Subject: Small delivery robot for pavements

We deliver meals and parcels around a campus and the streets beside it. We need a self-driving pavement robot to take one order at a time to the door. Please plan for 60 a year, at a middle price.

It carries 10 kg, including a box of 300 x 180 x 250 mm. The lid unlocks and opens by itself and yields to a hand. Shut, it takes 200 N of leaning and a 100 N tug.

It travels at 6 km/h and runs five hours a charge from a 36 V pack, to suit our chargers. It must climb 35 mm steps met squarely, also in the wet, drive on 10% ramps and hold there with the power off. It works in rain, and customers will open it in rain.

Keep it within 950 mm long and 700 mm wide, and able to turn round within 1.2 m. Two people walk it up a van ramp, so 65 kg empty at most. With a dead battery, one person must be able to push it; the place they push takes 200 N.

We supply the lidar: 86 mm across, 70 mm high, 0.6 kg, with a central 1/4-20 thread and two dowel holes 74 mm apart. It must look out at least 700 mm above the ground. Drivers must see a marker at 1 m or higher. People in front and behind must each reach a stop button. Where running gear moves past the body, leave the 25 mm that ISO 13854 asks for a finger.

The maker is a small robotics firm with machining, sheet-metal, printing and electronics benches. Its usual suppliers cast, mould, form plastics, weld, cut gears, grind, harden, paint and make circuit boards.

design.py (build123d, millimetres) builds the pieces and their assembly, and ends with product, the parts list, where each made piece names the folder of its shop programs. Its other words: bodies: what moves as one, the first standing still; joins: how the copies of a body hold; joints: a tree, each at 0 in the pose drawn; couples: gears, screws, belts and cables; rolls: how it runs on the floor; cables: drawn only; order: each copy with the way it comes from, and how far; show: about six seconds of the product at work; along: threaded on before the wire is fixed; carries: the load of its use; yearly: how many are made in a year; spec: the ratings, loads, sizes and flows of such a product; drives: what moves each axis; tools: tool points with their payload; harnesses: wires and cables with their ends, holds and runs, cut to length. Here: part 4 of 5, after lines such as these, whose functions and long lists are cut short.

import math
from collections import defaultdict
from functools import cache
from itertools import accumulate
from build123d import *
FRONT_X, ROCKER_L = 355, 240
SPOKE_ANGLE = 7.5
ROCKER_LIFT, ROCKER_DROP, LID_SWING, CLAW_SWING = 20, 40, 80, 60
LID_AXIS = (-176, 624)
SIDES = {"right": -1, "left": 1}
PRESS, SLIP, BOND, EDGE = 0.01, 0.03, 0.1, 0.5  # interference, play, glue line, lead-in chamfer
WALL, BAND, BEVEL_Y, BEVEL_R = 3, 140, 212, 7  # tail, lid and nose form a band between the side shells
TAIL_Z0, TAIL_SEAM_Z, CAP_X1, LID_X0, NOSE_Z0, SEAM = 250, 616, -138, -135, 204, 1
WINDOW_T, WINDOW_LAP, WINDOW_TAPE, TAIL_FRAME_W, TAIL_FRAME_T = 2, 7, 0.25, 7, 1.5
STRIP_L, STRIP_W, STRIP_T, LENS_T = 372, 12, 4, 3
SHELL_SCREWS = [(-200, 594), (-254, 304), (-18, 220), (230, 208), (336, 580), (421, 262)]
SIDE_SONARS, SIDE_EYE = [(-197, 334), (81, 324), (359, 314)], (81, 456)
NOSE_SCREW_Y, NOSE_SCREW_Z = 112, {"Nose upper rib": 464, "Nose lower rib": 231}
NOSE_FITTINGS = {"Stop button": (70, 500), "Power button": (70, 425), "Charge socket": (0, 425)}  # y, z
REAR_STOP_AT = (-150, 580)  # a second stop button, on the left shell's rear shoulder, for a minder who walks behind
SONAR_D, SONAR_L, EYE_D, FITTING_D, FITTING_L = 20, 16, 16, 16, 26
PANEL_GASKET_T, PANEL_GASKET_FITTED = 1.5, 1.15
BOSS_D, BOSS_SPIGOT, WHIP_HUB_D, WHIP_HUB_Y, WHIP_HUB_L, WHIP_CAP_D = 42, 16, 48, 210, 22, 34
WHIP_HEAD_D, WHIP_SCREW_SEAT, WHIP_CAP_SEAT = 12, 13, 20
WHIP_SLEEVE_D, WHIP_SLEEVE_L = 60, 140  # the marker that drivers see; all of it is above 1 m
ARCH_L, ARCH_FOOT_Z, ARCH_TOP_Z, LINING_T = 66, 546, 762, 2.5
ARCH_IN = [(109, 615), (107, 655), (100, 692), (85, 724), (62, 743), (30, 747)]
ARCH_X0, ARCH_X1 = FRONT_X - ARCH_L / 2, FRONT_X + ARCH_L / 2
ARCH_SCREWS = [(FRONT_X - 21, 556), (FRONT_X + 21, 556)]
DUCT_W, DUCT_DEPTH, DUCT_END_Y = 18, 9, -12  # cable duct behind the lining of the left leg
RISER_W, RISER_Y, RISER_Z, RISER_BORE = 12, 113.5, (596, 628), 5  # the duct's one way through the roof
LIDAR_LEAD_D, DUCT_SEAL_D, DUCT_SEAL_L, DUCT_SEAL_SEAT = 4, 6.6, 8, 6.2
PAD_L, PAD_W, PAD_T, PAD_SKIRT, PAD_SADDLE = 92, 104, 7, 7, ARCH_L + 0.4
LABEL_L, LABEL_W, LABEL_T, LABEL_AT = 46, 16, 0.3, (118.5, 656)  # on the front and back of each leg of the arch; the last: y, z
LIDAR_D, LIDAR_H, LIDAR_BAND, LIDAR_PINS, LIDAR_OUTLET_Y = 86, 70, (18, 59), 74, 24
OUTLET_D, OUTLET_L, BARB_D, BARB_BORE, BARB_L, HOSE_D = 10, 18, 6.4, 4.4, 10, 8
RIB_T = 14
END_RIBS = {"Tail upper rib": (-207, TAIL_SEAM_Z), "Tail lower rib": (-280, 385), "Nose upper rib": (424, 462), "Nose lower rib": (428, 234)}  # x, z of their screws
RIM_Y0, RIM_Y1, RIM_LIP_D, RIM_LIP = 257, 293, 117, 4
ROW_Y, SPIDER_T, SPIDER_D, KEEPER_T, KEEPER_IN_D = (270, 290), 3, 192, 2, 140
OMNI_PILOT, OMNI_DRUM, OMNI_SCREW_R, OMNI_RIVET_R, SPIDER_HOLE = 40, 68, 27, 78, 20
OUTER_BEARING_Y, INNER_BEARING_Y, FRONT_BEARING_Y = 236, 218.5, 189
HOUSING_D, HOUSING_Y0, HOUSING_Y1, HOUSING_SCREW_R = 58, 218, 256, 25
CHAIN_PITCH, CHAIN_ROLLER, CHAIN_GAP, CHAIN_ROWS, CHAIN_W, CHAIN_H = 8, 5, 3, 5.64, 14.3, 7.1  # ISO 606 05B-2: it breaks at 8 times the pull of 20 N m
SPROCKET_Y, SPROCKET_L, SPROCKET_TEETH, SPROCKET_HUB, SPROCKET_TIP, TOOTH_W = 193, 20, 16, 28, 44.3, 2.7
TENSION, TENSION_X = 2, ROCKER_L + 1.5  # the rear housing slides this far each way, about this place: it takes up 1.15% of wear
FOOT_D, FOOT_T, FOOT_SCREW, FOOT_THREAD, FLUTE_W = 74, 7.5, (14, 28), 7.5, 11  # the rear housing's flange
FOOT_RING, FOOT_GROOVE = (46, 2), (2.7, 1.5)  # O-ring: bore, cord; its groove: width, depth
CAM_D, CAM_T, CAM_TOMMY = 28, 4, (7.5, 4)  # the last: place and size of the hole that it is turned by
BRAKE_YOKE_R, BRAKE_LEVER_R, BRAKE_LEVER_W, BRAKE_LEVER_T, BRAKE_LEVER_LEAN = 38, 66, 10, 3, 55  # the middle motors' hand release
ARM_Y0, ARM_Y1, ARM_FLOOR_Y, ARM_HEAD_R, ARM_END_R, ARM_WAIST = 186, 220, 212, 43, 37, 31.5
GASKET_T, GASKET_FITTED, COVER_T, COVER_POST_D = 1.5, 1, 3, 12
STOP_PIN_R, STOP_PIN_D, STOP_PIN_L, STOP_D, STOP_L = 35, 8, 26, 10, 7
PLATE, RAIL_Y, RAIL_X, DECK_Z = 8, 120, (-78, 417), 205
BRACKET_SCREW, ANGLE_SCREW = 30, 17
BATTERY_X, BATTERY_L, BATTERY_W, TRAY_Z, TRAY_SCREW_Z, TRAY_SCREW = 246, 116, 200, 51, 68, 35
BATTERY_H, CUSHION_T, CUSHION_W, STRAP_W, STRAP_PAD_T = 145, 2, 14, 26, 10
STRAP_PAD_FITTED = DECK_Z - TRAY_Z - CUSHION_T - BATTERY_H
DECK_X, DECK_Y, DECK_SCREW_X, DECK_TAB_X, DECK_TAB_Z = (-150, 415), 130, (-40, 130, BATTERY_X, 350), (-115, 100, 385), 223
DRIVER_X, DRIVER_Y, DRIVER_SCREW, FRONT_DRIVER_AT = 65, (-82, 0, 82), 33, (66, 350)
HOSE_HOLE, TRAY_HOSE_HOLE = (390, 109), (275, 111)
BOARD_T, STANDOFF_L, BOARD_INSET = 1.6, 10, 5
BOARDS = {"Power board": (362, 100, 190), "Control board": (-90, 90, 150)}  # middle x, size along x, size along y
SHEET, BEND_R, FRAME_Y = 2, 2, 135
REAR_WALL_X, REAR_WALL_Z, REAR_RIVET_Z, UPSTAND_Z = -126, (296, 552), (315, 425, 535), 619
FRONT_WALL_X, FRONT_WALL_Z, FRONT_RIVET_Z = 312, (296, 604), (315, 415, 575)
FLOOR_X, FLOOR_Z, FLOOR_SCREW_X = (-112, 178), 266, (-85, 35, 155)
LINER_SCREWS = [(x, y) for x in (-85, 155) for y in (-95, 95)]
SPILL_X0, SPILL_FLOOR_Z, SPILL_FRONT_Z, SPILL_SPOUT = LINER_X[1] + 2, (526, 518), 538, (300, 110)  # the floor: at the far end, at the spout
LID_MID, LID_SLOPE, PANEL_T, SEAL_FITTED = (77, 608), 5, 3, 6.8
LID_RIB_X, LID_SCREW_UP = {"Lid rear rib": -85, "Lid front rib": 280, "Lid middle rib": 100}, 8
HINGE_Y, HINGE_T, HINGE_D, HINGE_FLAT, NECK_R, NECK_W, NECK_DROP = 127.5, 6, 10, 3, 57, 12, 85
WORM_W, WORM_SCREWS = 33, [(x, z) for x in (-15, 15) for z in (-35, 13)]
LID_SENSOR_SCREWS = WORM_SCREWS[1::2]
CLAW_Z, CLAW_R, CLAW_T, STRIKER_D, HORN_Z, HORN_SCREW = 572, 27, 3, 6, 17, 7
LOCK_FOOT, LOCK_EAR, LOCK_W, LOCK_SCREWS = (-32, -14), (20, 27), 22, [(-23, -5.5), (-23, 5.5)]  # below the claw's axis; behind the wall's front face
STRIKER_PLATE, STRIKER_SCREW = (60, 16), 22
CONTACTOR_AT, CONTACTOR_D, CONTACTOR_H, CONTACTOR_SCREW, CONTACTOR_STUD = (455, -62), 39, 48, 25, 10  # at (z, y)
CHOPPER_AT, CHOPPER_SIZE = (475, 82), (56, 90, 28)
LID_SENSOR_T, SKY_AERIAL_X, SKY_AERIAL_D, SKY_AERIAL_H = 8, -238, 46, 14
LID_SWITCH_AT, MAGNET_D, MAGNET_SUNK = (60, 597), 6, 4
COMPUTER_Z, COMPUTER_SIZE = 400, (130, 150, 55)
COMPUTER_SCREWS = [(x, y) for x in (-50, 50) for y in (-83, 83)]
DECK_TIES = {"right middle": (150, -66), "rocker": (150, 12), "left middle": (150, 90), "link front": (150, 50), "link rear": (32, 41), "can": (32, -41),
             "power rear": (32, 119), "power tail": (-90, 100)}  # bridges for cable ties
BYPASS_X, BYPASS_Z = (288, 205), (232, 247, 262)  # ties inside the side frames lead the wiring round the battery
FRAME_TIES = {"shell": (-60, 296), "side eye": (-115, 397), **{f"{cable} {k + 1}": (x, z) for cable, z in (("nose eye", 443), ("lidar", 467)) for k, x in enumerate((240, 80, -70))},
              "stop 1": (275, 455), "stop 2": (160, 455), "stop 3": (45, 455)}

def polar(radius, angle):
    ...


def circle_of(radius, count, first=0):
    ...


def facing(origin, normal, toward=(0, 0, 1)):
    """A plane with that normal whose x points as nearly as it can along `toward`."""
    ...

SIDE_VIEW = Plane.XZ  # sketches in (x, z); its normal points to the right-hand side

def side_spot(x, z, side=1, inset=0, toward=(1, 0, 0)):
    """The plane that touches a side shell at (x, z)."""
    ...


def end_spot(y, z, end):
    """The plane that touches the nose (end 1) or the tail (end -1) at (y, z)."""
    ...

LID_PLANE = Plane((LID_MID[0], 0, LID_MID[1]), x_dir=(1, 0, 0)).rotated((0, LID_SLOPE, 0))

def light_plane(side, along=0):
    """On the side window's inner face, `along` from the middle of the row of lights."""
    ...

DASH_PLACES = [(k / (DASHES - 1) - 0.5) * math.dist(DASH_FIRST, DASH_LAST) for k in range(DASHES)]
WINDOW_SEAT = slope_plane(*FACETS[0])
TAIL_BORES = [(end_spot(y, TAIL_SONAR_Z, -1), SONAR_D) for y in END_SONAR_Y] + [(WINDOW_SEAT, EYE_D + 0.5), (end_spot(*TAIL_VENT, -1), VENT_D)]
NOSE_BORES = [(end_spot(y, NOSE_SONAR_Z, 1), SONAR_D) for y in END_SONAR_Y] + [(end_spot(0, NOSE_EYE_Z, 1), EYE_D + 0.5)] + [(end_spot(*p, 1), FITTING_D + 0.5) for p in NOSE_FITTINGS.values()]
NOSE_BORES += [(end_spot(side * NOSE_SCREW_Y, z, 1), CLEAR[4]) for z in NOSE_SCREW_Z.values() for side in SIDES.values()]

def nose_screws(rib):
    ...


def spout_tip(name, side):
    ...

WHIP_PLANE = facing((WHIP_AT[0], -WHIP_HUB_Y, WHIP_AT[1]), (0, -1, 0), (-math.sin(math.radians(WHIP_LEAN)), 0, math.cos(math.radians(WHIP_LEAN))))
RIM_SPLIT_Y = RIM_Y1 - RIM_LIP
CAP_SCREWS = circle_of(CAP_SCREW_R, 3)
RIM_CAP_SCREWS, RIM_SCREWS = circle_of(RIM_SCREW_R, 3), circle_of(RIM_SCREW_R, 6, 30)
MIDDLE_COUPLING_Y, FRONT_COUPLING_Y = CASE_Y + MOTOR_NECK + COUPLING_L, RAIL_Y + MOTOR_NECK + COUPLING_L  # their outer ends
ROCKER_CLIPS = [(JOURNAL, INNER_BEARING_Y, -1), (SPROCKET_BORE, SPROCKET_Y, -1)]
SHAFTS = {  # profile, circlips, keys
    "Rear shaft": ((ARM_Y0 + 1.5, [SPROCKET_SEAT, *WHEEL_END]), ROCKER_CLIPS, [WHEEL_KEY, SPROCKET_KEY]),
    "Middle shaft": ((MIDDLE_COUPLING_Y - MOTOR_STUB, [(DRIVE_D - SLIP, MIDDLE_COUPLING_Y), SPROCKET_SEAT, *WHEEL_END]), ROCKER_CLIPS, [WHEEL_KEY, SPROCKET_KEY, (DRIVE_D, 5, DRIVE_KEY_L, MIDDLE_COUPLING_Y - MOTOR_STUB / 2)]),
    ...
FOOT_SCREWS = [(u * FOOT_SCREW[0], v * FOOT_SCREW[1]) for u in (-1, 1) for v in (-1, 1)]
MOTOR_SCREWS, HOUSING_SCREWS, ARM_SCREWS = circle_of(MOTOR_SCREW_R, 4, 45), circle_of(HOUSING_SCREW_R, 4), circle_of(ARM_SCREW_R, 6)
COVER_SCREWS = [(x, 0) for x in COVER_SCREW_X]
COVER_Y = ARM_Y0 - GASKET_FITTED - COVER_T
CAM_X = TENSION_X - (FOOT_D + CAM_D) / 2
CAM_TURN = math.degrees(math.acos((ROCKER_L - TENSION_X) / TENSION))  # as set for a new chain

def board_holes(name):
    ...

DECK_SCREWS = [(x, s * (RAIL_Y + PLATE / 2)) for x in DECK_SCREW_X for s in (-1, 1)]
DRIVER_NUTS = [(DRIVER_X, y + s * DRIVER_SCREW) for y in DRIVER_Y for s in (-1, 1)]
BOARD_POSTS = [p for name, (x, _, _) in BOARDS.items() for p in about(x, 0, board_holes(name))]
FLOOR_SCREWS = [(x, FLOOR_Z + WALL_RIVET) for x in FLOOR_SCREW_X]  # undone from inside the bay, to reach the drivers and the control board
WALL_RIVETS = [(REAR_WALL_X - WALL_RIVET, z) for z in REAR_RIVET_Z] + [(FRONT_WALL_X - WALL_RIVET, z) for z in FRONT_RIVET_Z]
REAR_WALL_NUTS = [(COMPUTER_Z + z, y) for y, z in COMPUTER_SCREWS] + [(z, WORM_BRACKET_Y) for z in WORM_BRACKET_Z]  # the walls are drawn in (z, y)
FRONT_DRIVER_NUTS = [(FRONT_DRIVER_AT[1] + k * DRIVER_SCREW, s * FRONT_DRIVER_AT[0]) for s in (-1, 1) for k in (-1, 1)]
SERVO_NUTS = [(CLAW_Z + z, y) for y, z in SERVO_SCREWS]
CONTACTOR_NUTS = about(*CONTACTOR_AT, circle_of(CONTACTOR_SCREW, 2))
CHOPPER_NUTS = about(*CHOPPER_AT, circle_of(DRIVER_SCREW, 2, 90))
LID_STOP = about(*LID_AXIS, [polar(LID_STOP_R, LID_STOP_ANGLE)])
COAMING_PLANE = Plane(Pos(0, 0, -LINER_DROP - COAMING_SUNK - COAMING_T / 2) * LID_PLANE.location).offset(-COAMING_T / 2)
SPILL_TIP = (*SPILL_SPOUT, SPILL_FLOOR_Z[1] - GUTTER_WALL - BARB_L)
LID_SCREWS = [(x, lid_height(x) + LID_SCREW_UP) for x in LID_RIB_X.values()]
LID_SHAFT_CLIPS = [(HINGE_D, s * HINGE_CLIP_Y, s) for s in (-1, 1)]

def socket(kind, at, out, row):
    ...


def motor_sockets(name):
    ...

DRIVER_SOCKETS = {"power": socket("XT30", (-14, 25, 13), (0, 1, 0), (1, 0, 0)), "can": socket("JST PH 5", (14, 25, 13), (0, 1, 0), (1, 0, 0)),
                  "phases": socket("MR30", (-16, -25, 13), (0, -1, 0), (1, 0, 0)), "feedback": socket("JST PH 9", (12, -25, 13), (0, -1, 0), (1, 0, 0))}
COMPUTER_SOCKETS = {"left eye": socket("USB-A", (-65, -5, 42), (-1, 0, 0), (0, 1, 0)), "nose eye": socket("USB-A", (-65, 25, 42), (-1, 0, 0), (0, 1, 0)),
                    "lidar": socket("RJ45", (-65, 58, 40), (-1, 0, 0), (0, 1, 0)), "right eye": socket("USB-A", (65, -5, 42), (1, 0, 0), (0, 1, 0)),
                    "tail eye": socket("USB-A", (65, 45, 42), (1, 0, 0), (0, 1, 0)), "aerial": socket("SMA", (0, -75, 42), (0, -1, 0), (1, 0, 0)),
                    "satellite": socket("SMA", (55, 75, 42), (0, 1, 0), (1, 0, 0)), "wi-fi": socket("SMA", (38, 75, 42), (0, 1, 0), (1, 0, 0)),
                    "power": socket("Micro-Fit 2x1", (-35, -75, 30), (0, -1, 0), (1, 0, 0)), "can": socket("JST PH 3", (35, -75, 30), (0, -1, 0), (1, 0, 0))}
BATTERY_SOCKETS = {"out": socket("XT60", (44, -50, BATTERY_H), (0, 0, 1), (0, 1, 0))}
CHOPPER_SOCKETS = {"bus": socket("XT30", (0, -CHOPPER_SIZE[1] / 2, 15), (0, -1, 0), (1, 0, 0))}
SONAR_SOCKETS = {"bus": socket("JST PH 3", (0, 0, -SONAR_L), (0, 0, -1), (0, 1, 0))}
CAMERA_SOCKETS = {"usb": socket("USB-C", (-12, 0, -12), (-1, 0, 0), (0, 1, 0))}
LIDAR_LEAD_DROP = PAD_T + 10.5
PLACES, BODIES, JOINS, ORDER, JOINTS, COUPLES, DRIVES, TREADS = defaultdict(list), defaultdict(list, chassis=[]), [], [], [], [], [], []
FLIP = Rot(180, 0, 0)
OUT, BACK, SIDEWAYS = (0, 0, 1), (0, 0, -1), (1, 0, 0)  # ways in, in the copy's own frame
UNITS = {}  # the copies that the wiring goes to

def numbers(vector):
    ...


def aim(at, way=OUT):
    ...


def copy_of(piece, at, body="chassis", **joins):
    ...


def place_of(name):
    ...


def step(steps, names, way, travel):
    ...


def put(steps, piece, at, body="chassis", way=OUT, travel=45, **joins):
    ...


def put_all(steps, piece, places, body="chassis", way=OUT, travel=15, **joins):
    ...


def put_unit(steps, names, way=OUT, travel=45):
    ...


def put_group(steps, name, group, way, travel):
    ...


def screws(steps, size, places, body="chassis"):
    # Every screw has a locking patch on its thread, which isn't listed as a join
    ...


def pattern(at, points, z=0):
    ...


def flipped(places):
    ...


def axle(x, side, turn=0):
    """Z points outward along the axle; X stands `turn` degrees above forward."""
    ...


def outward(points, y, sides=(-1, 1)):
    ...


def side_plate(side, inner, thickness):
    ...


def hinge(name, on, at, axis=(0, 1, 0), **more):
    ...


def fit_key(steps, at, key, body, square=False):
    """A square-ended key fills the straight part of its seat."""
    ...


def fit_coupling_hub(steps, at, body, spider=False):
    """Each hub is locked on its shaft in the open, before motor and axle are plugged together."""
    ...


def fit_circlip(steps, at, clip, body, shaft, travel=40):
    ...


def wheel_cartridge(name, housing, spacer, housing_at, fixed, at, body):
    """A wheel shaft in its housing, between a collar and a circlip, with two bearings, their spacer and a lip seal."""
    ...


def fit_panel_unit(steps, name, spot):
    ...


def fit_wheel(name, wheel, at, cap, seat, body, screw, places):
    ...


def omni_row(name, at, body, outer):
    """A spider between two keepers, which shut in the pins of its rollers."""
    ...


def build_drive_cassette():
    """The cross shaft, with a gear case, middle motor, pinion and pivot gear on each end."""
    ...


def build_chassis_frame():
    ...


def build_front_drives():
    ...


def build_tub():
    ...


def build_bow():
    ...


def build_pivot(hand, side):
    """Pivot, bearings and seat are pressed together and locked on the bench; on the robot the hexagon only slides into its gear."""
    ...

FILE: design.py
def tension_chain(steps, frame, rocker):
    """With the chain on, the cam is turned until the sag is 2.5 and locked; then the housing's screws are torqued. Their friction holds 3 kN, three times the chain's peak pull."""
    cam, feet = frame * Pos(CAM_X, 0, HOUSING_Y0), pattern(frame * Pos(TENSION_X, 0, 0), FOOT_SCREWS, HOUSING_Y0 + FOOT_T)
    put(steps, "Tension cam", cam * Rot(0, 0, CAM_TURN), rocker)
    for size, seats in (("Cap screw M5x12", [cam * Pos(0, 0, CAM_T)]), ("Cap screw M5x16", feet)):
        put_all(steps, "Plain washer M5", seats, rocker, travel=35)
        put_all(steps, size, [seat * Pos(0, 0, 1) for seat in seats], rocker, travel=50)


def build_rocker(hand, side):
    rocker, frame, steps, sprockets = f"{hand} rocker", axle(0, side, 180), [], []
    put(steps, "Rocker arm", frame, rocker)
    for name, housing, along in (("middle", "Wheel housing", 0), ("rear", "Rear housing", ROCKER_L)):
        at, wheel, seat, piece = axle(-along, side, SPOKE_ANGLE), f"{hand} {name} wheel", frame * Pos(along, 0, 0), f"{name.title()} shaft"
        cartridge, shaft = wheel_cartridge(piece, housing, "Wheel spacer", seat, rocker, at, wheel)
        for key in SHAFTS[piece][2][1:]:
            fit_key(cartridge, at, key, wheel)
        if name == "rear":
            put(cartridge, "Housing ring", seat * Pos(0, 0, HOUSING_Y0 + FOOT_GROOVE[1] / 2), rocker, BACK)
        put_group(steps, f"{hand} {name} axle", cartridge, aim(at), 110)
        if name == "middle":
            screws(steps, "Cap screw M4x16", flipped(pattern(seat, HOUSING_SCREWS, ARM_FLOOR_Y)), rocker)
        sprockets.append(put(steps, "Sprocket", at * Pos(0, 0, SPROCKET_Y), wheel, BACK, 100))
        fit_circlip(steps, at, ROCKER_CLIPS[1], wheel, shaft, 75)
        hinge(wheel, rocker, at * Pos(0, 0, OUTER_BEARING_Y))
    put(steps, "Chain guide", frame * Pos(0, 0, ARM_FLOOR_Y) * FLIP, rocker)
    chain = copy_of("Chain", axle(0, 1, 180) * Pos(0, 0, side * (SPROCKET_Y + (CHAIN_ROWS + TOOTH_W) / 2)), rocker)
    steps.append({"put": [chain], "in_place": "wound"})  # closed with its connecting link, and greased
    COUPLES.append({"follows": f"{hand} rear wheel", "drive": f"{hand} middle wheel", "between": sprockets[::-1], "belt": chain})
    tension_chain(steps, frame, rocker)
    put(steps, "Cover gasket", frame * Pos(0, 0, COVER_Y + COVER_T - (GASKET_T - GASKET_FITTED) / 2), rocker, BACK)
    put(steps, "Chain cover", frame, rocker, BACK)
    screws(steps, "Button screw M4x10", flipped(pattern(frame, COVER_SCREWS, COVER_Y)), rocker)
    fit_coupling_hub(steps, axle(0, side, SPOKE_ANGLE) * Pos(0, 0, MIDDLE_COUPLING_Y) * FLIP, f"{hand} middle wheel")
    put_group(ORDER, rocker, steps, aim(frame), 80)
    screws(ORDER, "Cap screw M5x40", pattern(frame, ARM_SCREWS, ARM_Y1), rocker)


def build_wheels(hand, side):
    for name, x in (("middle", 0), ("rear", -ROCKER_L)):
        at, wheel, steps = axle(x, side, SPOKE_ANGLE), f"{hand} {name} wheel", []
        rim = put(steps, "Rim", at, wheel)
        TREADS.append([wheel, put(steps, "Tyre", at, wheel, press=rim)])
        put(steps, "Rim flange", at * Pos(0, 0, RIM_SPLIT_Y), wheel)
        screws(steps, "Button screw M4x12", pattern(at, RIM_SCREWS, RIM_Y1), wheel)
        fit_wheel(wheel, steps, at, "Wheel cap", RIM_Y1, wheel, "Button screw M4x12", RIM_CAP_SCREWS)
    at, wheel, steps = axle(FRONT_X, side, 90), f"{hand} front wheel", []
    put(steps, "Omni hub", at, wheel)
    TREADS.append([wheel])
    for outer, name in enumerate(("inner", "outer")):
        row_at = at * Pos(0, 0, ROW_Y[outer]) * Rot(0 if outer else 180, 0, 0) * Pos(0, 0, -SPIDER_T / 2)
        row, rollers = omni_row(f"{hand} {name}", row_at, wheel, outer)
        put_group(steps, f"{hand} {name} row", row, aim(row_at), 20)
        screws(steps, "Button screw M5x12", pattern(row_at, circle_of(OMNI_SCREW_R, 3, 60 * outer), SPIDER_T), wheel)
        TREADS[-1] += rollers
    fit_wheel(wheel, steps, at, "Omni cap", ROW_Y[1] + SPIDER_T / 2, wheel, "Button screw M4x10", CAP_SCREWS)


def fit_driver(steps, name, at):
    UNITS[f"{name} driver"] = put(steps, "Motor driver", at)
    screws(steps, "Button screw M3x8", pattern(at, circle_of(DRIVER_SCREW, 2), 3))


def build_deck():
    steps, at = [], Pos(0, 0, DECK_Z)
    plate = put(steps, "Deck", at)
    put_all(steps, "Clinch nut M6", flipped(outward([(x, DECK_TAB_Z) for x in DECK_TAB_X], FRAME_Y - SHEET)), press=plate)
    put_all(steps, "Clinch nut M3", flipped(pattern(at, DRIVER_NUTS)), press=plate)
    put_all(steps, "Standoff", pattern(at, BOARD_POSTS), way=BACK, press=plate)
    for name, y in zip(("right middle", "rocker", "left middle"), DRIVER_Y):
        fit_driver(steps, name, at * Pos(DRIVER_X, y, SHEET) * Rot(0, 0, -90))
    for name, (x, _, _) in BOARDS.items():
        put(steps, name, at * Pos(x, 0, STANDOFF_L))
        screws(steps, "Button screw M3x6", pattern(at * Pos(x, 0, STANDOFF_L), board_holes(name), BOARD_T))
    put_group(ORDER, "deck", steps, (0, 0, 1), 30)
    screws(ORDER, "Cap screw M5x12", pattern(at, [p for p in DECK_SCREWS if p[0] != BATTERY_X], SHEET))
    put(ORDER, "Battery", Pos(BATTERY_X, 0, TRAY_Z + SHEET + CUSHION_T), travel=190)
    steps = []
    strap = put(steps, "Battery strap", at * Pos(BATTERY_X, 0, SHEET))
    put(steps, "Strap pad", at * Pos(BATTERY_X, 0, SHEET - (STRAP_PAD_T + STRAP_PAD_FITTED) / 2), way=BACK, glue=strap)
    put_group(ORDER, "battery strap", steps, OUT, 45)
    screws(ORDER, "Cap screw M5x12", pattern(at, [p for p in DECK_SCREWS if p[0] == BATTERY_X], 2 * SHEET))


def wall_at(x):
    return Plane((x, 0, 0), x_dir=(0, 0, 1), z_dir=(-1, 0, 0)).location


HINGE_AT = SIDE_VIEW.location * Pos(*LID_AXIS)


def rear_bulkhead():
    """The rear wall with the computer and the lid's motor."""
    steps, at = [], wall_at(REAR_WALL_X)
    wall = put(steps, "Rear wall", at)
    put_all(steps, "Clinch nut M4", flipped(pattern(at, REAR_WALL_NUTS)), press=wall)
    seat = at * Pos(COMPUTER_Z, 0, SHEET) * Rot(0, 0, -90)
    put(steps, "Computer", seat)
    screws(steps, "Button screw M4x8", pattern(seat, COMPUTER_SCREWS, 3))
    drive, web = [], HINGE_AT * Pos(0, 0, -WORM_W / 2 - SHEET)
    put(drive, "Worm bracket", web)
    motor = put_unit(drive, [copy_of("Lid motor", HINGE_AT), copy_of("Lid motor output", HINGE_AT, "lid")])
    screws(drive, "Button screw M4x8", flipped(pattern(web, WORM_SCREWS)))
    face = HINGE_AT * Pos(0, 0, WORM_W / 2)  # the sensor reads the shaft itself, beyond the clutch
    put_unit(drive, [copy_of("Lid sensor", face), copy_of("Lid sensor rotor", face * Pos(0, 0, LID_SENSOR_T / 2), "lid")])
    screws(drive, "Button screw M4x8", pattern(face, LID_SENSOR_SCREWS, 3))
    put_group(steps, "lid drive", drive, aim(at), 30)
    screws(steps, "Button screw M4x8", pattern(at, REAR_WALL_NUTS[4:], 2 * SHEET))
    DRIVES.append({"joint": "lid", "by": motor, "rated": 5, "peak": 5, "speed": 40, "brake": True})
    return steps


def front_bulkhead():
    """The front wall with the front wheels' drivers, the contactor, the chopper, the lid's lock and the tray under it."""
    steps, at = [], wall_at(FRONT_WALL_X)
    wall = put(steps, "Front wall", at)
    put_all(steps, "Clinch nut M3", pattern(at, FRONT_DRIVER_NUTS + CHOPPER_NUTS, SHEET), press=wall)
    put_all(steps, "Clinch nut M4", pattern(at, CONTACTOR_NUTS, SHEET), press=wall)
    for hand, side in SIDES.items():
        fit_driver(steps, f"{hand} front", Plane((FRONT_WALL_X, side * FRONT_DRIVER_AT[0], FRONT_DRIVER_AT[1]), x_dir=(0, 0, side), z_dir=(1, 0, 0)).location)
    spindle = at * Pos(CLAW_Z, 0, -2.5)
    servo = put_unit(steps, [copy_of("Lock servo", spindle * Rot(0, 0, 90)), copy_of("Lock servo horn", spindle, "claw")], BACK)
    screws(steps, "Button screw M3x8", flipped(pattern(at, SERVO_NUTS, -2.5)))
    put_all(steps, "Nut M3", pattern(at, SERVO_NUTS, SHEET))
    put(steps, "Claw", spindle * Pos(0, 0, HORN_Z), "claw")
    screws(steps, "Button screw M3x6", pattern(spindle, circle_of(HORN_SCREW, 2), HORN_Z + CLAW_T), "claw")
    bearer, centre = [], at * Pos(CLAW_Z, 0, 0)
    put(bearer, "Dowel 6x12", centre * Pos(0, 0, LOCK_EAR[1] - 12), press=put(bearer, "Lock block", centre))
    put_group(steps, "lock block", bearer, aim(at), 30)
    screws(steps, "Button screw M4x12", flipped(pattern(centre, LOCK_SCREWS)))
    put(steps, "Contactor", at * Pos(*CONTACTOR_AT) * FLIP)
    screws(steps, "Button screw M4x8", flipped(pattern(at, CONTACTOR_NUTS, -3)))
    put(steps, "Chopper", at * Pos(*CHOPPER_AT) * FLIP * Rot(0, 0, -90))
    screws(steps, "Button screw M3x8", flipped(pattern(at, CHOPPER_NUTS, -3)))
    put(steps, "Lid switch", at * Pos(*LID_SWITCH_AT[::-1]) * FLIP, glue=wall)  # on the dry side: the magnet gives 7 mT there, through the aluminium
    tray = put(steps, "Spill tray", Pos(), way=(-1, 0, 0), glue=wall)
    JOINS.extend([tray, UNITS[f"{hand} frame"], "glue"] for hand in SIDES)
    hinge("claw", "chassis", spindle * Pos(0, 0, 10), (1, 0, 0), range=[0, CLAW_SWING])
    DRIVES.append({"joint": "claw", "by": servo, "rated": 0.3, "peak": 1, "speed": 300})
    return steps

def build_body_frame():
    for hand, side in SIDES.items():
        steps = []
        frame = UNITS[f"{hand} frame"] = put(steps, "Side frame", side_plate(side, FRAME_Y, SHEET))
        put_all(steps, "Clinch nut M4", flipped(outward(SHELL_SCREWS, FRAME_Y, [side])), press=frame)
        put_all(steps, "Hinge bush", flipped(outward([LID_AXIS], FRAME_Y, [side])), press=frame)  # a push fit: the hinge arm traps its flange
        put_all(steps, "Clinch nut M4", outward(FLOOR_SCREWS, FRAME_Y + SHEET, [side]), press=frame)
        put_all(steps, "Clinch nut M5", outward(LID_STOP, FRAME_Y + SHEET, [side]), press=frame)
        put(steps, f"{hand.title()} edge seal", Pos(), way=(0, side, 0), travel=10, glue=frame)
        put_group(ORDER, f"{hand} side frame", steps, (0, side, 0), 20)
        screws(ORDER, "Button screw M6x10", outward([(x, DECK_TAB_Z) for x in DECK_TAB_X], FRAME_Y + SHEET, [side]))
    steps = []
    floor = put(steps, "Cargo floor", Pos(0, 0, FLOOR_Z))
    put_all(steps, "Clinch nut M5", flipped(pattern(Pos(), LINER_SCREWS, FLOOR_Z)), press=floor)
    put_group(ORDER, "cargo floor", steps, (0, 0, 1), 400)
    screws(ORDER, "Button screw M4x8", flipped(outward(FLOOR_SCREWS, FRAME_Y - SHEET)))
    put_group(ORDER, "rear bulkhead", rear_bulkhead(), (0, 0, 1), 360)
    put_group(ORDER, "front bulkhead", front_bulkhead(), (0, 0, 1), 330)
    put_all(ORDER, "Blind rivet", outward(WALL_RIVETS, FRAME_Y + SHEET))


def build_liner():
    put(ORDER, "Liner", Pos(), travel=390)
    put_all(ORDER, "Sealing washer", pattern(Pos(), LINER_SCREWS, FLOOR_Z + SHEET + WALL))
    screws(ORDER, "Button screw M5x12", pattern(Pos(), LINER_SCREWS, FLOOR_Z + SHEET + WALL + 2.5))
    coaming = copy_of("Coaming", COAMING_PLANE.location)
    step(ORDER, [coaming], list(OUT), 70)
    JOINS.extend([coaming, UNITS[f"{hand} frame"], "glue"] for hand in SIDES)  # the liner lifts out through it


def build_arch():
    steps, pad, top = [], [], Pos(FRONT_X, 0, ARCH_TOP_Z)
    arch = put(steps, "Arch", Pos())
    put_all(steps, "Insert M5", outward(ARCH_SCREWS, FRAME_Y), press=arch)
    put(steps, "Arch gutter", Pos(), way=BACK, travel=80, glue=arch)
    put(steps, "Duct seal", Pos(FRONT_X, RISER_Y, RISER_Z[1]), travel=DUCT_SEAL_L + 1, press=arch)
    put_all(pad, "Dowel 4x12", pattern(top, circle_of(LIDAR_PINS / 2, 2)), press=put(pad, "Lidar pad", top))
    put_group(steps, "lidar pad", pad, OUT, 20)
    put_unit(steps, [copy_of(piece, top * Pos(0, 0, PAD_T)) for piece in ("Lidar", "Lidar window")])
    seat = Pos(FRONT_X, 0, ARCH_IN[-1][1] + DUCT_DEPTH) * FLIP
    put(steps, "Lidar washer", seat, travel=30)
    put(steps, "Lidar screw", seat * Pos(0, 0, 1.5), travel=30)
    for piece, x, way in (("Push label", ARCH_X1, 1), ("Warning label", ARCH_X0, -1)):  # pushed or pulled toward its nose, the robot could tip at a kerb
        put_all(steps, piece, [Plane((x, side * LABEL_AT[0], LABEL_AT[1]), x_dir=(0, 0, 1), z_dir=(way, 0, 0)).location for side in SIDES.values()], travel=10, glue=arch)
    put_group(ORDER, "arch", steps, (1, 0, 0), 110)
    screws(ORDER, "Cap screw M5x12", outward(ARCH_SCREWS, FRAME_Y + SHEET))
    put(ORDER, "Arch lining", Pos(), way=SIDEWAYS, travel=70, glue=arch)


def fit_rib(steps, name, panel, way):
    rib = put(steps, name, Pos(), way=way, travel=150, glue=panel)
    put_all(steps, "Insert M4", outward([END_RIBS[name]], FRAME_Y), press=rib)
    return rib


def fit_sensors(steps, name, panel, sonars, eye):
    UNITS[f"{name} sonars"] = [put(steps, "Tail sonar" if name == "tail" else "Sonar", spot.location, travel=20, glue=panel) for spot in sonars]
    UNITS[f"{name} eye"] = put(steps, "Camera", eye.offset(-WALL - BOND).location, way=BACK, travel=10, glue=panel)


def build_tail():
    steps = []
    tail = put(steps, "Tail", Pos())
    fit_rib(steps, "Tail lower rib", tail, (1, 0, 0))
    rib = fit_rib(steps, "Tail upper rib", tail, (1, 0, 0))
    put(steps, "Sky aerial", Pos(SKY_AERIAL_X, 0, TAIL_SEAM_Z + RIB_T / 2), glue=rib)
    cap = put(steps, "Tail cap", Pos(), glue=rib)
    put(steps, "Tail gutter", Pos(), way=BACK, travel=20, glue=cap)
    fit_sensors(steps, "tail", tail, [spot for spot, _ in TAIL_BORES[:3]], WINDOW_SEAT)
    window = put(steps, "Tail window", WINDOW_SEAT.offset(BOND).location, glue=tail)
    put(steps, "Tail window frame", WINDOW_SEAT.offset(BOND + WINDOW_T).location, glue=window)
    put(steps, "Tail vent", TAIL_BORES[-1][0].location, travel=10, glue=tail)
    put_group(ORDER, "tail", steps, (-1, 0, 0), 170)


def build_nose_ribs():
    for name in NOSE_SCREW_Z:
        steps = []
        rib = put(steps, name, Pos())
        put_all(steps, "Insert M4", outward([END_RIBS[name]], FRAME_Y) + [spot.offset(-WALL - 2 * BOND).location for spot in nose_screws(name)], press=rib)
        put_group(ORDER, name.lower(), steps, (1, 0, 0), 50)
    screws(ORDER, "Button screw M4x8", outward(END_RIBS.values(), FRAME_Y + SHEET))


def build_nose():
    """The service cover: four screws and three plugs open the way to the fuses, the battery's plug, the contactor and the lock."""
    steps = []
    nose = put(steps, "Nose", Pos())
    put(steps, "Nose seal", Pos(), way=(-1, 0, 0), travel=15, glue=nose)
    fit_sensors(steps, "nose", nose, [spot for spot, _ in NOSE_BORES[:3]], Plane(NOSE_BORES[3][0].offset(-BOND).location * Rot(0, 0, 90)))
    for name, spot in NOSE_FITTINGS.items():
        UNITS[name], UNITS["last nose nut"] = fit_panel_unit(steps, name, end_spot(*spot, 1))
    put_group(ORDER, "nose", steps, (1, 0, 0), 80)
    seats = [spot.location for name in NOSE_SCREW_Z for spot in nose_screws(name)]
    put_all(ORDER, "Nose washer", [seat * Pos(0, 0, (PANEL_GASKET_FITTED - PANEL_GASKET_T) / 2) for seat in seats])
    screws(ORDER, "Button screw M4x10", [seat * Pos(0, 0, PANEL_GASKET_FITTED) for seat in seats])


def build_lid():
    steps, rib_x = [], LID_RIB_X["Lid front rib"]
    lid = put(steps, "Lid", Pos(), "lid")
    ribs = [put(steps, name, Pos(), "lid", BACK, glue=lid) for name in LID_RIB_X]
    for rib, screw in zip(ribs, LID_SCREWS):
        put_all(steps, "Insert M4", outward([screw], HINGE_Y), "lid", press=rib)
    striker, at = [], Plane.YZ.location * Pos(0, CLAW_Z + CLAW_R, rib_x + RIB_T / 2)
    put_all(steps, "Insert M4", pattern(at, circle_of(STRIKER_SCREW, 2)), "lid", press=ribs[1])
    put(striker, "Striker pin", at * Pos(0, 0, -RIB_T), "lid", travel=20, press=put(striker, "Striker plate", at, "lid"))
    put_group(steps, "striker", striker, aim(at), 20)
    screws(steps, "Button screw M4x10", pattern(at, circle_of(STRIKER_SCREW, 2), CLAW_T), "lid")
    put(steps, "Lid magnet", Plane.YZ.location * Pos(*LID_SWITCH_AT, rib_x + RIB_T / 2 - MAGNET_SUNK + BOND), "lid", travel=10, glue=ribs[1])
    panel = put(steps, "Lid panel", LID_PLANE.offset(-PANEL_T).location, "lid", BACK, glue=ribs[0])
    JOINS.extend([panel, rib, "glue"] for rib in ribs[1:])
    put(steps, "Lid seal", LID_PLANE.offset(-PANEL_T).location, "lid", BACK, glue=panel)
    for side in SIDES.values():
        put(steps, "Hinge arm", side_plate(side, HINGE_Y, HINGE_T) * Pos(*LID_AXIS), "lid", (0, 0, -side))
    screws(steps, "Sunk screw M4x14", outward(LID_SCREWS, HINGE_Y + HINGE_T), "lid")
    ORDER.append({"group": "lid", "steps": steps})
    ORDER.append({"put": ["@lid"], "path": [[-8, 0, 0], [0, 0, 90]]})
    shaft = put(ORDER, "Lid shaft", HINGE_AT, "lid", travel=290)
    for clip in LID_SHAFT_CLIPS:
        fit_circlip(ORDER, HINGE_AT * Rot(0, 0, 90 * clip[2]), clip, "lid", shaft)
    for piece, y in (("Lid stop", FRAME_Y), ("Cap screw M5x12", FRAME_Y - STOP_L)):  # the buffers stand inside the swan necks, so they follow the lid, down behind its edge
        for seat in flipped(outward(LID_STOP, y)):
            ORDER.append({"put": [copy_of(piece, seat)], "path": [aim(seat, (0, 0, 20)), [-20, 0, 0], [0, 0, 90]]})
    hinge("lid", "chassis", HINGE_AT, (0, -1, 0), range=[0, LID_SWING], after={"claw": CLAW_SWING})


def build_shell(hand, side):
    steps, inward = [], (0, -side, 0)
    shell = UNITS[f"{hand} shell"] = put(steps, f"{hand.title()} shell", Pos())
    for number, (x, z) in enumerate(SHELL_SCREWS):
        put(steps, f"Shell post {'ABCDEF'[number]}", facing((x, side * (FRAME_Y + SHEET), z), (0, side, 0), side_spot(x, z, side, WALL + BOND).z_dir).location, way=BACK, travel=80, glue=shell)
    window = put(steps, f"{hand.title()} window", Pos(), way=inward, travel=80, glue=shell)
    light, at = [], light_plane(side).offset(-BOND).location
    strip = UNITS[f"{hand} light"] = put(light, "Light strip", at, glue=window)
    put_all(light, "Light lens", [light_plane(side, along).offset(-BOND).location for along in DASH_PLACES], glue=strip)
    put_group(steps, f"{hand} light", light, aim(at, BACK), 80)
    put(steps, f"{hand.title()} skirt seal", Pos(), way=BACK, travel=30, glue=shell)
    fit_sensors(steps, hand, shell, [side_spot(*p, side) for p in SIDE_SONARS], side_spot(*SIDE_EYE, side))
    if side < 0:
        put(steps, "Insert M6", WHIP_PLANE.location, press=put(steps, "Whip boss", WHIP_PLANE.location, glue=shell))
    else:
        UNITS["rear stop"], UNITS["rear stop nut"] = fit_panel_unit(steps, "Stop button", side_spot(*REAR_STOP_AT))
    put_group(ORDER, f"{hand} shell", steps, (0, side, 0), 20)
    screws(ORDER, "Button screw M4x8", outward(SHELL_SCREWS, FRAME_Y + SHEET + WALL, [side]))


def build_whip():
    at = WHIP_PLANE.location
    hub = put(ORDER, "Whip hub", at)
    screws(ORDER, "Cap screw M6x25", [at * Pos(0, 0, WHIP_SCREW_SEAT)])
    put(ORDER, "Whip cap", at * Pos(0, 0, WHIP_CAP_SEAT), glue=hub)
    put(ORDER, "Whip bezel", at * Pos(0, 0, WHIP_HUB_L), glue=hub)
    whip = put_unit(ORDER, [copy_of(piece, at * Plane.YZ.location * Pos(0, WHIP_HUB_L / 2, WHIP_HUB_D / 2 - 1)) for piece in ("Whip ferrule", "Whip")])[1]
    put(ORDER, "Whip sleeve", place_of(whip), travel=WHIP_SLEEVE_L + 5, glue=whip)


build_drive_cassette()
build_chassis_frame()
build_front_drives()
build_tub()
for hand_and_side in SIDES.items():
    build_pivot(*hand_and_side)
    build_rocker(*hand_and_side)
build_deck()
build_body_frame()
build_arch()
build_liner()
build_lid()
build_tail()
build_nose_ribs()
for hand_and_side in SIDES.items():
    build_shell(*hand_and_side)
build_nose()
build_bow()
for hand_and_side in SIDES.items():
    build_wheels(*hand_and_side)
build_whip()


# ================================================================ wiring
# Rails: 36 V, 24 A from the battery -> 30 A fuse -> DC contactor -> a 15 A fuse for each of the five drivers, and a 7.5 A one for the chopper;
#        36 V, 3 A through a 5 A fuse and the power button -> the brakes (0.6 A), and 12 V, 5 A on the power board (computer with lidar and cameras, contactor, lid, lights, sonars)
#        -> 5 V, 3 A on the control board (controller, lock servo, lid switch, angle sensors). The charger reaches the battery through a 5 A fuse.
#        The 12 V rail gives 3.8 A under way and 4.8 A while the lid moves; resettable fuses guard the link (3 A), the stop line (0.5 A), brakes (1.1 A), sonars (0.5 A), lights (0.75 A), lock (1.1 A) and angle sensors (0.2 A).
# Each wheel motor and the rocker motor has its own driver, joined by "phases" and "feedback" (encoder, thermistor, brake); "Drivers CAN" brings commands, safe torque off and the brakes' supply.
# The stop buttons, on the nose and at the rear, have two contacts each, in series with the other button's. One pair feeds STOP: the contactor's coil, the drivers' safe torque off inputs (STO),
# and the switches in the supplies of the lid's bridge and the lock servo; the controller only reads it, and restarts when told to.
# The other feeds VBRAKE, the only supply of the brake coils, and the precharge: so the brakes close even while the motors generate, or if the contactor sticks.
# The watchdog opens the coil, STO, VBRAKE and the supplies of lid and lock. The controller precharges the drivers through 22 ohms, closes the contactor once BUS is within 6 V of the pack, and checks that BUS falls after each stop.
# When the pack can't take the braking energy, the chopper does, from 44 V and up to 240 W (a 10% descent gives 94 W); it needs no other supply. TVS diodes clip spikes on the drivers' bus and the converter's input.
# The lid motor hangs on the control board's bridge, whose own limit is 1.5 A opening and 0.5 A closing (50 N at 100 from the hinge, with the lid's weight); 17 N at its front edge lifts the lid against its clutch.
# "Lid angle" ends its travel, and it backs off from a finger. Lock, lid switch and nose sonars reach that board through "Link".
# The computer has three aerials: 4G under the stern, satellite and Wi-Fi under the tail cap. The battery is plugged in last, just before the nose goes on.
DRIVE_FEEDS = {"right front": ("J2", 3.2), "right middle": ("J3", 6.5), "rocker": ("J4", 3.2), "left middle": ("J5", 6.5), "left front": ("J6", 3.2)}  # outlet, amps
FEEDBACK = ["ENC_5V red", "ENC_0V black", "CLK_P green", "CLK_N yellow", "DATA_P white", "DATA_N brown", "TEMP grey", "BRAKE_P orange", "BRAKE_N blue"]
CAN, LIN = ["CANH yellow", "CANL green", "GND black"], ["VSONAR red", "LIN white", "GND black"]
FREE_LENGTHS = {  # from each plug or tie to the next
    "Battery": [140], "Right front feed": [165], "Right front phases": [120, 125], "Right front feedback": [135, 105], "Right middle phases": [80],
    "Right middle feedback": [135], "Rocker phases": [70, 125], "Rocker feedback": [80, 165], "Left middle phases": [105], "Left middle feedback": [120],
    "Left front feed": [115], "Left front phases": [120, 95], "Left front feedback": [135, 125], "Computer CAN": [110], "Rocker angle": [115, 145],
    "Lid motor": [135, 135, 155], "Lock": [205, 180, 195], "Nose panel": [170, 135, 70, 85], "Tail sonars": [250, 115, 115], "Nose sonars": [150, 115, 115],
    "Lidar": [175, 275, 165, 155, 160], "Aerial": [165], "Contactor": [145, 70, 70], "Contactor coil": [260], "Right middle feed": [140, 86, 110, 55],
    "Rocker feed": [165, 86, 195, 55], "Left middle feed": [175, 86, 90, 55], "Drivers CAN": [120, 220, 40, 120, 125, 135, 86, 170, 45, 90, 165],
    "Link": [145, 86, 130, 121, 125], "Computer power": [80, 84, 200, 130, 175], "Lid angle": [145, 200, 145], "Right shell lead": [250, 42],
    "Right shell": [180, 145, 175, 155, 165, 165, 125, 150], "Right camera": [245, 110], "Left shell lead": [250, 42],
    "Left shell": [180, 145, 175, 155, 165, 165, 125, 150], "Left camera": [245, 110], "Tail camera": [275], "Nose camera": [310, 165, 155, 160],
    "Satellite aerial": [185], "Wi-Fi aerial": [180], "Right front drain": [290, 280], "Right rear drain": [135, 170, 210], "Left front drain": [290, 280],
    "Left rear drain": [135, 170, 210], "Tray drain": [165, 310], "Chopper": [175, 100], "Rear stop lead": [80, 245, 120, 120, 155], "Rear stop": [140]}
HARNESSES = []


def on_board(board, ref):
    return {"board": f"{board} board-1", "ref": ref, "keyed": f"label {ref}"}


def on_unit(copy, outlet, **more):
    kind, mouth = outlet
    at = place_of(copy) * mouth.location
    return {"on": copy, "by": kind, "at": numbers(at.position), "out": aim(at), "row": aim(at, SIDEWAYS), **more}


def on_driver(name, outlet):
    return on_unit(UNITS[f"{name} driver"], DRIVER_SOCKETS[outlet], **({"after": "@front bulkhead"} if "front" in name else {}))


def on_computer(outlet):
    return on_unit("Computer-1", COMPUTER_SOCKETS[outlet], after="@front bulkhead")


def deck_tie(name, way=-1):
    return {"tie": "Deck-1", "at": [*DECK_TIES[name], DECK_Z + SHEET + 3.5], "along": [way, 0, 0]}


def frame_tie(hand, name, way=-1):
    x, z = FRAME_TIES[name]
    return {"tie": UNITS[f"{hand} frame"], "at": [x, SIDES[hand] * (FRAME_Y + SHEET + 2.5), z], "along": [way, 0, 0]}


def taped(copy, at, along=(0, 0, 1), **more):
    return {"by": "tape", "on": copy, "at": list(at), "along": list(along), **more}


def bypass(hand, level, way=-1):
    """Past the battery along a side frame, rearward or (way 1) forward."""
    side, z = SIDES[hand], BYPASS_Z[level]
    ties = [{"tie": UNITS[f"{hand} frame"], "at": [x, side * (FRAME_Y - 4), z], "along": [way, 0, 0]} for x in BYPASS_X]
    return [(314, side * 108, z + 8), *ties, (176, side * 112, z - 16)][::-way]


def on_shell(hand, x, z, along):
    spot = side_spot(x, z, SIDES[hand], WALL + 4, along)
    return taped(UNITS[f"{hand} shell"], numbers(spot.origin), numbers(spot.x_dir))


def straight(cores, size, amps, chain="ab", first=1):
    """Pin for pin along a chain of ends; cores: "net colour"."""
    return [[core.split()[0], f"{a}.{pin + first * (a == 'a') + (a != 'a')}", f"{b}.{pin + 1}", f"{size} {core.split()[1]}", amps] for a, b in zip(chain, chain[1:]) for pin, core in enumerate(cores)]


def jacketed(cores, size, d, amps, chain="ab", first=1):
    """Likewise, with a multicore cable from each end to the next."""
    return [{"kind": f"{len(cores)}x{size} cable", "d": d, "from": a, "to": b,
             "cores": [[net, start[2:], end[2:], wire.split()[-1], amps] for net, start, end, wire, _ in straight(cores, size, amps, a + b, first)]} for a, b in zip(chain, chain[1:])]


def harness(name, after, *ways, cover=None, **contents):
    """Each way lists ends, holds and guiding points. The ends are lettered in the order in which they come."""
    ends, holds, runs, lengths = {}, {}, [], iter(FREE_LENGTHS.get(name, ()))
    for way in ways:
        run = []
        for item in way:
            if isinstance(item, tuple):
                run.append(numbers(item))
                continue
            known, new = (holds, f"hold {len(holds) + 1}") if "along" in item else (ends, "abcdefg"[len(ends) % 7])
            label = next((label for label, other in known.items() if other == item), new)
            known[label] = item
            run += [label] if item is way[-1] else [label, next(lengths, 0)]
        runs.append({"via": run, "cover": cover} if cover else run)
    HARNESSES.append({"name": name, "after": after, "ends": ends, "holds": holds, "runs": runs, **contents})


def ready_made(kind, d, amps):
    return [{"kind": kind, "d": d, "from": "a", "to": "b", "amps": amps}]


def wire_drives():
    harness("Battery", "@left shell", [on_unit("Battery-1", BATTERY_SOCKETS["out"]), (290, -52, 262), (308, -63, 286), on_board("Power", "J1")], wires=straight(["GND black", "VBAT red"], "AWG12 silicone", 24))
    feeds = {"right front": [(346, -36, 295), (336, -10, 352)], "left front": [(330, 10, 310)],
             "right middle": [(314, -50, 256), *bypass("right", 1), deck_tie("right middle")], "rocker": [(314, -40, 270), *bypass("right", 2), (174, -20, 226), deck_tie("rocker")],
             "left middle": [(314, 22, 262), *bypass("left", 1), deck_tie("left middle")]}
    fork = {"at": [366, -58, 380], "along": [0, 0, 1]}
    studs = [on_unit("Contactor-1", socket("ring M5", (0, y, CONTACTOR_H), (-1, 0, 0), (0, 0, 1))) for y in (-CONTACTOR_STUD, CONTACTOR_STUD)]
    harness("Contactor", "@front bulkhead", [on_board("Power", "J12"), fork], *([fork, stud] for stud in studs),
            wires=[["VDRIVE", "a.1", "b.1", "AWG12 silicone orange", 24], ["VFUSED", "a.2", "c.1", "AWG12 silicone red", 24]])
    harness("Contactor coil", "@front bulkhead", [on_board("Power", "J13"), (360, -26, 370), on_unit("Contactor-1", socket("lead", (0, -CONTACTOR_D / 2, 10), (0, -1, 0), (1, 0, 0)))],
            wires=straight(["STOP red", "COIL black"], "AWG22", 0.25))
    harness("Chopper", "@front bulkhead", [on_board("Power", "J16"), (372, 0, 300), taped("Front wall-1", (FRONT_WALL_X + 3, 10, 372)), (330, 50, 392), on_unit("Chopper-1", CHOPPER_SOCKETS["bus"])], wires=straight(["GND black", "VDUMP red"], "AWG16 silicone", 5.5))
    for name, (outlet, amps) in DRIVE_FEEDS.items():
        side, motor = SIDES.get(name.split()[0], 0), UNITS[f"{name} motor"]
        if "front" in name:
            clips = [taped(UNITS[name.replace("front", "frame")], (x, side * (FRAME_Y - 3), 262), after="@left side frame") for x in (332, 352)]
            guides = [(346, side * 106, 205), clips[0]], [(360, side * 104, 198), clips[1]]
        elif side:
            guides = [(4, side * 55, 192)], [(-8, side * 45, 200)]
        else:
            guides = [taped("Deck-1", (85, 42, DECK_Z - 3), (-1, 0, 0)), (35, 24, 192), (8, 18, 204)], [taped("Deck-1", (85, 62, DECK_Z - 2.5), (-1, 0, 0)), (40, 20, 178), (10, -10, 198)]
        sockets = motor_sockets(motor.rsplit("-", 1)[0])
        cover = "sleeve" if "front" in name else None  # the front motors' leads lie against cut edges of deck and side frame
        harness(f"{name.capitalize()} feed", "@left side frame", [on_board("Power", outlet), *feeds[name], on_driver(name, "power")], wires=straight(["GND black", f"VM{outlet[1]} red"], "AWG16 silicone", amps))
        harness(f"{name.capitalize()} phases", "@deck", [on_unit(motor, sockets["phases"]), *guides[0], on_driver(name, "phases")], cover=cover, wires=straight(["U yellow", "V green", "W blue"], "AWG18 silicone", amps))
        harness(f"{name.capitalize()} feedback", "@deck", [on_unit(motor, sockets["feedback"]), *guides[1], on_driver(name, "feedback")], cover=cover,
                cables=jacketed(FEEDBACK[:7], "0.08 screened", 4.4, 0.1) if "front" in name else jacketed(FEEDBACK, "0.08 screened", 4.8, 0.3))
    left, rocker, right, right_front, left_front = (on_driver(name, "can") for name in ("left middle", "rocker", "right middle", "right front", "left front"))
    harness("Drivers CAN", "@left side frame", [on_board("Control", "J3"), (-30, -41, 246), deck_tie("can", 1), (105, -41, 224), (135, 10, 240), taped("Deck-1", (128, 62, DECK_Z + 3.5), (-1, 0, 0)), left], [left, (118, 27, 236), rocker],
            [rocker, (122, -55, 238), right], [right, *bypass("right", 0, 1), (322, -95, 275), (318, -50, 288), taped("Front wall-1", (FRONT_WALL_X + 1.5, -20, 305), after="@front bulkhead"), right_front], [right_front, (322, 0, 350), left_front],
            [left_front, (345, 20, 335), on_board("Power", "J14")],
            cables=jacketed(CAN, "0.08 twisted", 3, 0.1) + jacketed(CAN + ["STO violet", "VBRAKE orange"], "0.08 twisted", 3.6, 0.6, "bcdef"),
            wires=[["STO", "f.4", "g.1", "AWG28 violet", 0.05], ["VBRAKE", "f.5", "g.2", "AWG28 orange", 0.6]])


def wire_controls():
    harness("Link", "@left side frame", [on_board("Power", "J9"), (322, 55, 272), *bypass("left", 2), (176, 72, 226), deck_tie("link front"), deck_tie("link rear"), (-36, 41, 256), on_board("Control", "J1")],
            cables=jacketed(["VLINK>+12V red", "SENSE grey", "COIL violet", "LIN white", "GND black", "VLOCK orange", "CLAW yellow", "SHUT blue", "RELEASE brown", "PRECHARGE green", "BUS pink", "STOP white"], 0.25, 7.4, 2))
    harness("Computer power", "@left side frame", [on_board("Power", "J8"), *bypass("left", 0), deck_tie("power rear"), deck_tie("power tail"), (-160, 60, 260), on_computer("power")],
            wires=straight(["+12V red", "GND black"], "AWG20 silicone", 2.7))
    harness("Computer CAN", "@deck", [on_board("Control", "J2"), (-145, -35, 270), on_computer("can")], cover="twisted", wires=straight(CAN, "AWG26", 0.1))
    harness("Rocker angle", "@deck", [on_unit(UNITS["angle sensor"], socket("lead", (ANGLE_SCREW + 6, 0, 1.8), (1, 0, 0), (0, 1, 0))), (70, 131, 150), (76, 120, 168), taped("Deck-1", (40, 98, DECK_Z - 1.5), (-1, 0, 0)), (-15, 92, 208), (-40, 66, 244), on_board("Control", "J8")],
            wires=straight(["VSENSOR red", "ANGLE white", "GND black"], "AWG26", 0.02))
    harness("Lid motor", "@front bulkhead", [on_board("Control", "J7"), (-140, 90, 275), *(taped("Rear wall-1", (REAR_WALL_X - 4, 100, z)) for z in (340, 470)), (-145, 70, 505), (-172, 10, 508),
                                             on_unit("Lid motor-1", socket("solder", (0, -92, 0), (0, -1, 0), (0, 0, 1)), pitch=12)], cables=jacketed(["LID1 red", "LID2 blue"], 0.34, 4.6, 1))
    harness("Lid angle", "@front bulkhead", [on_board("Control", "J10"), (-128, -90, 246), (-138, -98, 285), *(taped("Rear wall-1", (REAR_WALL_X - 3.5, -100, z)) for z in (340, 530)), (-150, -70, 580), (-174, -26, 588),
                                             on_unit("Lid sensor-1", socket("lead", (0, -14, 5), (0, -1, 0), (1, 0, 0)))], cables=jacketed(["VSENSOR red", "LIDANGLE white", "GND black"], 0.08, 3, 0.02))
    fork = taped("Front wall-1", (FRONT_WALL_X + 2, 24, 410))
    harness("Lock", "@front bulkhead", [on_board("Power", "J10"), (350, 26, 340), fork], [fork, (336, 30, 545), on_unit("Lock servo-1", socket("lead", (10.1, 0, -22), (1, 0, 0), (0, 1, 0)))],
            [fork, (316, 32, 470), (316, 40, 535), on_unit("Lid switch-1", socket("lead", (-6, 0, 3), (-1, 0, 0), (0, 1, 0)))], cover="braid",
            wires=straight(["VLOCK red", "CLAW yellow", "GND black"], "AWG26", 0.5) + straight(["VLOCK red", "SHUT blue", "GND black"], "AWG26", 0.01, "ac", 4))
    fork, lugs = {"at": [385, 45, 385], "along": [0, 0, 1]}, socket("solder", (0, 0, -FITTING_L), (0, 0, -1), (0, 1, 0))
    stop, power, charge = (on_unit(UNITS[name], lugs, pitch=6) for name in NOSE_FITTINGS)
    cores = (("VSTOP", "a.7", "b.1", "orange", 0.3), ("STOPLINK", "a.3", "b.2", "violet", 0.3), ("VARMED", "a.1", "b.3", "yellow", 0.6), ("SAFELINK", "a.5", "b.4", "blue", 0.6),
             ("VKEY", "a.6", "c.1", "red", 3), ("VLOGIC", "a.2", "c.2", "brown", 3), ("VCHARGE", "a.8", "d.1", "red", 4), ("GND", "a.4", "d.2", "black", 4))
    harness("Nose panel", UNITS["last nose nut"], [{**on_board("Power", "J7"), "after": "@nose"}, (372, 42, 310), fork], [fork, (385, 66, 465), {**stop, "pitch": 3.5}], [fork, power], [fork, charge],
            wires=[[net, start, end, f"AWG20 silicone {colour}", amps] for net, start, end, colour, amps in cores])  # soldered to the nose on the bench
    loops = ["STOPLINK brown", "STOP white", "SAFELINK blue", "VSAFE black"]
    plug = {"on": UNITS["left frame"], "by": "M8 4", "at": [-128, FRAME_Y + SHEET + 6.5, 505], "row": [0, 0, 1]}
    harness("Rear stop lead", "@front bulkhead", [on_board("Power", "J15"), taped(UNITS["left frame"], (374, FRAME_Y - 3, 274)), (372, 128, 340), (345, 146, 410), (320, 148, 448), *(frame_tie("left", f"stop {k}") for k in (1, 2, 3)), (-25, 148, 480),
                                                  {**plug, "out": [1, 0, 0], "mates": "Rear stop.a"}], cables=jacketed(loops, 0.25, 4.8, 0.6))
    harness("Rear stop", UNITS["rear stop nut"], [{**plug, "out": [-1, 0, 0], "mates": "Rear stop lead.b", "after": "@left shell"}, (-196, 148, 520), (-185, 146, 560), on_unit(UNITS["rear stop"], lugs, pitch=3.5)],
            wires=straight(loops, "AWG22 silicone", 0.6))


def wire_sensors():
    def sonars(name):
        return [on_unit(copy, SONAR_SOCKETS["bus"], keyed="red housing") for copy in UNITS[f"{name} sonars"]]

    def camera(name, *way):
        harness(f"{name.title()} camera", "@front bulkhead", [on_unit(UNITS[f"{name} eye"], CAMERA_SOCKETS["usb"]), *way, on_computer(f"{name} eye")], cables=ready_made("USB cable", 3.2, 0.2))

    right, middle, left = sonars("tail")
    harness("Tail sonars", "@deck", [on_board("Control", "J4"), (-150, -75, 285), (-215, -110, 300), right], [right, (-262, -42, 340), middle], [middle, (-262, 42, 340), left], cables=jacketed(LIN, 0.08, 3, 0.1, "abcd"))
    right, middle, left = sonars("nose")
    harness("Nose sonars", "@front bulkhead", [on_board("Power", "J11"), (378, 82, 280), left], [left, (422, 42, 312), middle], [middle, (422, -42, 312), right], cables=jacketed(LIN, 0.08, 3, 0.1, "abcd"))
    for (hand, side), ref in zip(SIDES.items(), ("J5", "J6")):
        rear, middle, front = sonars(hand)
        fork = on_shell(hand, -150, 375, (0, 0, 1))
        light = on_unit(UNITS[f"{hand} light"], socket("lead", (-STRIP_L / 2, 0, -13), (-1, 0, -0.3), (0, 1, 0)))
        lead, loom = f"{hand.title()} shell lead", f"{hand.title()} shell"  # the shell carries its own loom, and parts from the frame at one plug
        plug = {"on": UNITS[f"{hand} frame"], "by": "M12 5", "at": [-140, side * (FRAME_Y + SHEET + 9), FRAME_TIES["shell"][1]], "row": [0, 0, 1]}  # sealed; the loom's half has a twin outlet
        drip_loop = [(-66, side * 95, 250), (-70, side * 134, 250), (-58, side * 160, 234), (-28, side * 170, 244), (-22, side * 156, 278)]
        harness(lead, "@left side frame", [on_board("Control", ref), *drip_loop, frame_tie(hand, "shell"), {**plug, "out": [1, 0, 0], "mates": f"{loom}.a"}],
                cables=jacketed(LIN + ["VLIGHT red", "LIGHT grey"], 0.14, 4.2, 0.25))
        harness(loom, UNITS[f"{hand} eye"], [{**plug, "out": [-1, 0, 0], "mates": f"{lead}.b", "after": f"@{hand} shell"}, (-210, side * 152, 290), (-190, side * 170, 290), (-152, side * 172, 325), fork], [fork, (-180, side * 160, 400), (-200, side * 148, 360), rear],
                [rear, (-150, side * 155, 350), on_shell(hand, -50, 335, (1, 0, 0)), middle], [middle, on_shell(hand, 220, 325, (1, 0, 0)), front],
                [fork, on_shell(hand, -125, 490, (0.4, 0, 1)), (-70, side * 176, 560), light],
                cables=jacketed(LIN, 0.08, 3, 0.1, "abcd") + jacketed(["VLIGHT red", "LIGHT grey"], 0.08, 3, 0.25, "ae", 4))
        camera(hand, (0, side * 185, 440), (-45, side * 160, 380), frame_tie(hand, "side eye"), (-172, side * 132, 397))
    camera("tail", (-315, -15, 480), (-240, -100, 430), (-190, -120, 442))
    camera("nose", (415, 45, 512), (372, 75, 490), (362, 112, 452), (345, 138, 443), *(frame_tie("left", f"nose eye {k}") for k in (1, 2, 3)), (-172, 134, 432))
    duct = [(FRONT_X, y + DUCT_DEPTH / 2 * math.cos(turn), z + DUCT_DEPTH / 2 * math.sin(turn)) for (y, z), turn in zip(ARCH_IN[-2::-1], (1.15, 0.65, 0.3, 0.1))]
    riser = {"by": "Duct seal-1", "at": [FRONT_X, RISER_Y, RISER_Z[1] - DUCT_SEAL_L / 2], "along": [0, 0, -1]}
    harness("Lidar", "@arch", [on_unit("Lidar-1", socket("lead", (0, LIDAR_OUTLET_Y + 7, -LIDAR_LEAD_DROP), (0, 1, 0), (1, 0, 0))), *duct, riser, (FRONT_X, RISER_Y, 540), (346, 136, 488),
                               *(frame_tie("left", f"lidar {k}") for k in (1, 2, 3)), (-170, 134, 462), on_unit("Computer-1", COMPUTER_SOCKETS["lidar"], fitted_in_place=True)], cables=ready_made("Cat6", LIDAR_LEAD_D, 0.3))
    harness("Aerial", "@deck", [on_unit(UNITS["aerial"], socket("SMA", (0, 0, -12), (0, 0, -1), (1, 0, 0))), (-168, 0, 215), on_computer("aerial")], cables=ready_made("coax", 2.8, 0))
    for name, angle in (("satellite", -70), ("wi-fi", -50)):
        lead = socket("lead", (*polar(SKY_AERIAL_D / 2, angle), 4), (*polar(1, angle), 0), (0, 0, 1))
        x, y = polar(70, angle)
        harness(f"{name.title()} aerial", "@front bulkhead", [on_unit("Sky aerial-1", lead), (SKY_AERIAL_X + x, y, 590), {**on_computer(name), "keyed": f"label {name}"}], cables=ready_made("coax", 2.8, 0))

def lay_drains():
    """Five hoses take what the gutters and the spill tray catch out through the tub."""
    barb = socket("fitting", (0, 0, -OUTLET_L), BACK, SIDEWAYS)
    harness("Tray drain", "@front bulkhead", [on_unit("Spill tray-1", socket("fitting", SPILL_TIP, BACK, SIDEWAYS)), taped("Front wall-1", (FRONT_WALL_X - SHEET - HOSE_D / 2, SPILL_SPOUT[1], 350), (0, 0, -1)),
                                              (280, SPILL_SPOUT[1], 270), (*TRAY_HOSE_HOLE, DECK_Z), (272, 128, 145), on_unit(UNITS["tray outlet"], barb)], cables=ready_made("PU hose 8x6", HOSE_D, 0))
    for hand, side in SIDES.items():
        ways = {"front": ("Arch gutter-1", "nose", [taped(UNITS[f"{hand} frame"], (392, side * (FRAME_Y - HOSE_D / 2), 275), (0, 0, -1)), (HOSE_HOLE[0], side * HOSE_HOLE[1], DECK_Z), (372, side * 124, 170), (335, side * 150, 152), (300, side * 155, 110)]),
                "rear": ("Tail gutter-1", "tail", [*(taped("Rear wall-1", (REAR_WALL_X - SHEET - HOSE_D / 2, side * 116, z), (0, 0, -1)) for z in (500, 335)), (-160, side * 105, 230), (-164, side * 85, 180)])}
        for end, (gutter, name, way) in ways.items():
            spout = on_unit(gutter, socket("fitting", spout_tip(name, side), BACK, SIDEWAYS), after="@tail")
            outlet = on_unit(UNITS[f"{hand} {end} outlet"], barb)
            harness(f"{hand.title()} {end} drain", "@arch", [spout, *way, outlet], cables=ready_made("PU hose 8x6", HOSE_D, 0))


wire_drives()
wire_controls()
wire_sensors()
lay_drains()

# Freewheel, with or without power: the knob under the stern is pulled and twisted to lock. The Bowden cable's sheath bears on one brake lever and its wire
# on the other, so both brakes lift alike, and the robot is pushed by its arch. Before each trip the controller tries the brakes against the motors
LEVER_TIPS = [numbers((at * Pos(BRAKE_LEVER_R, 0, 0)).position) for at in PLACES["Brake lever"]]
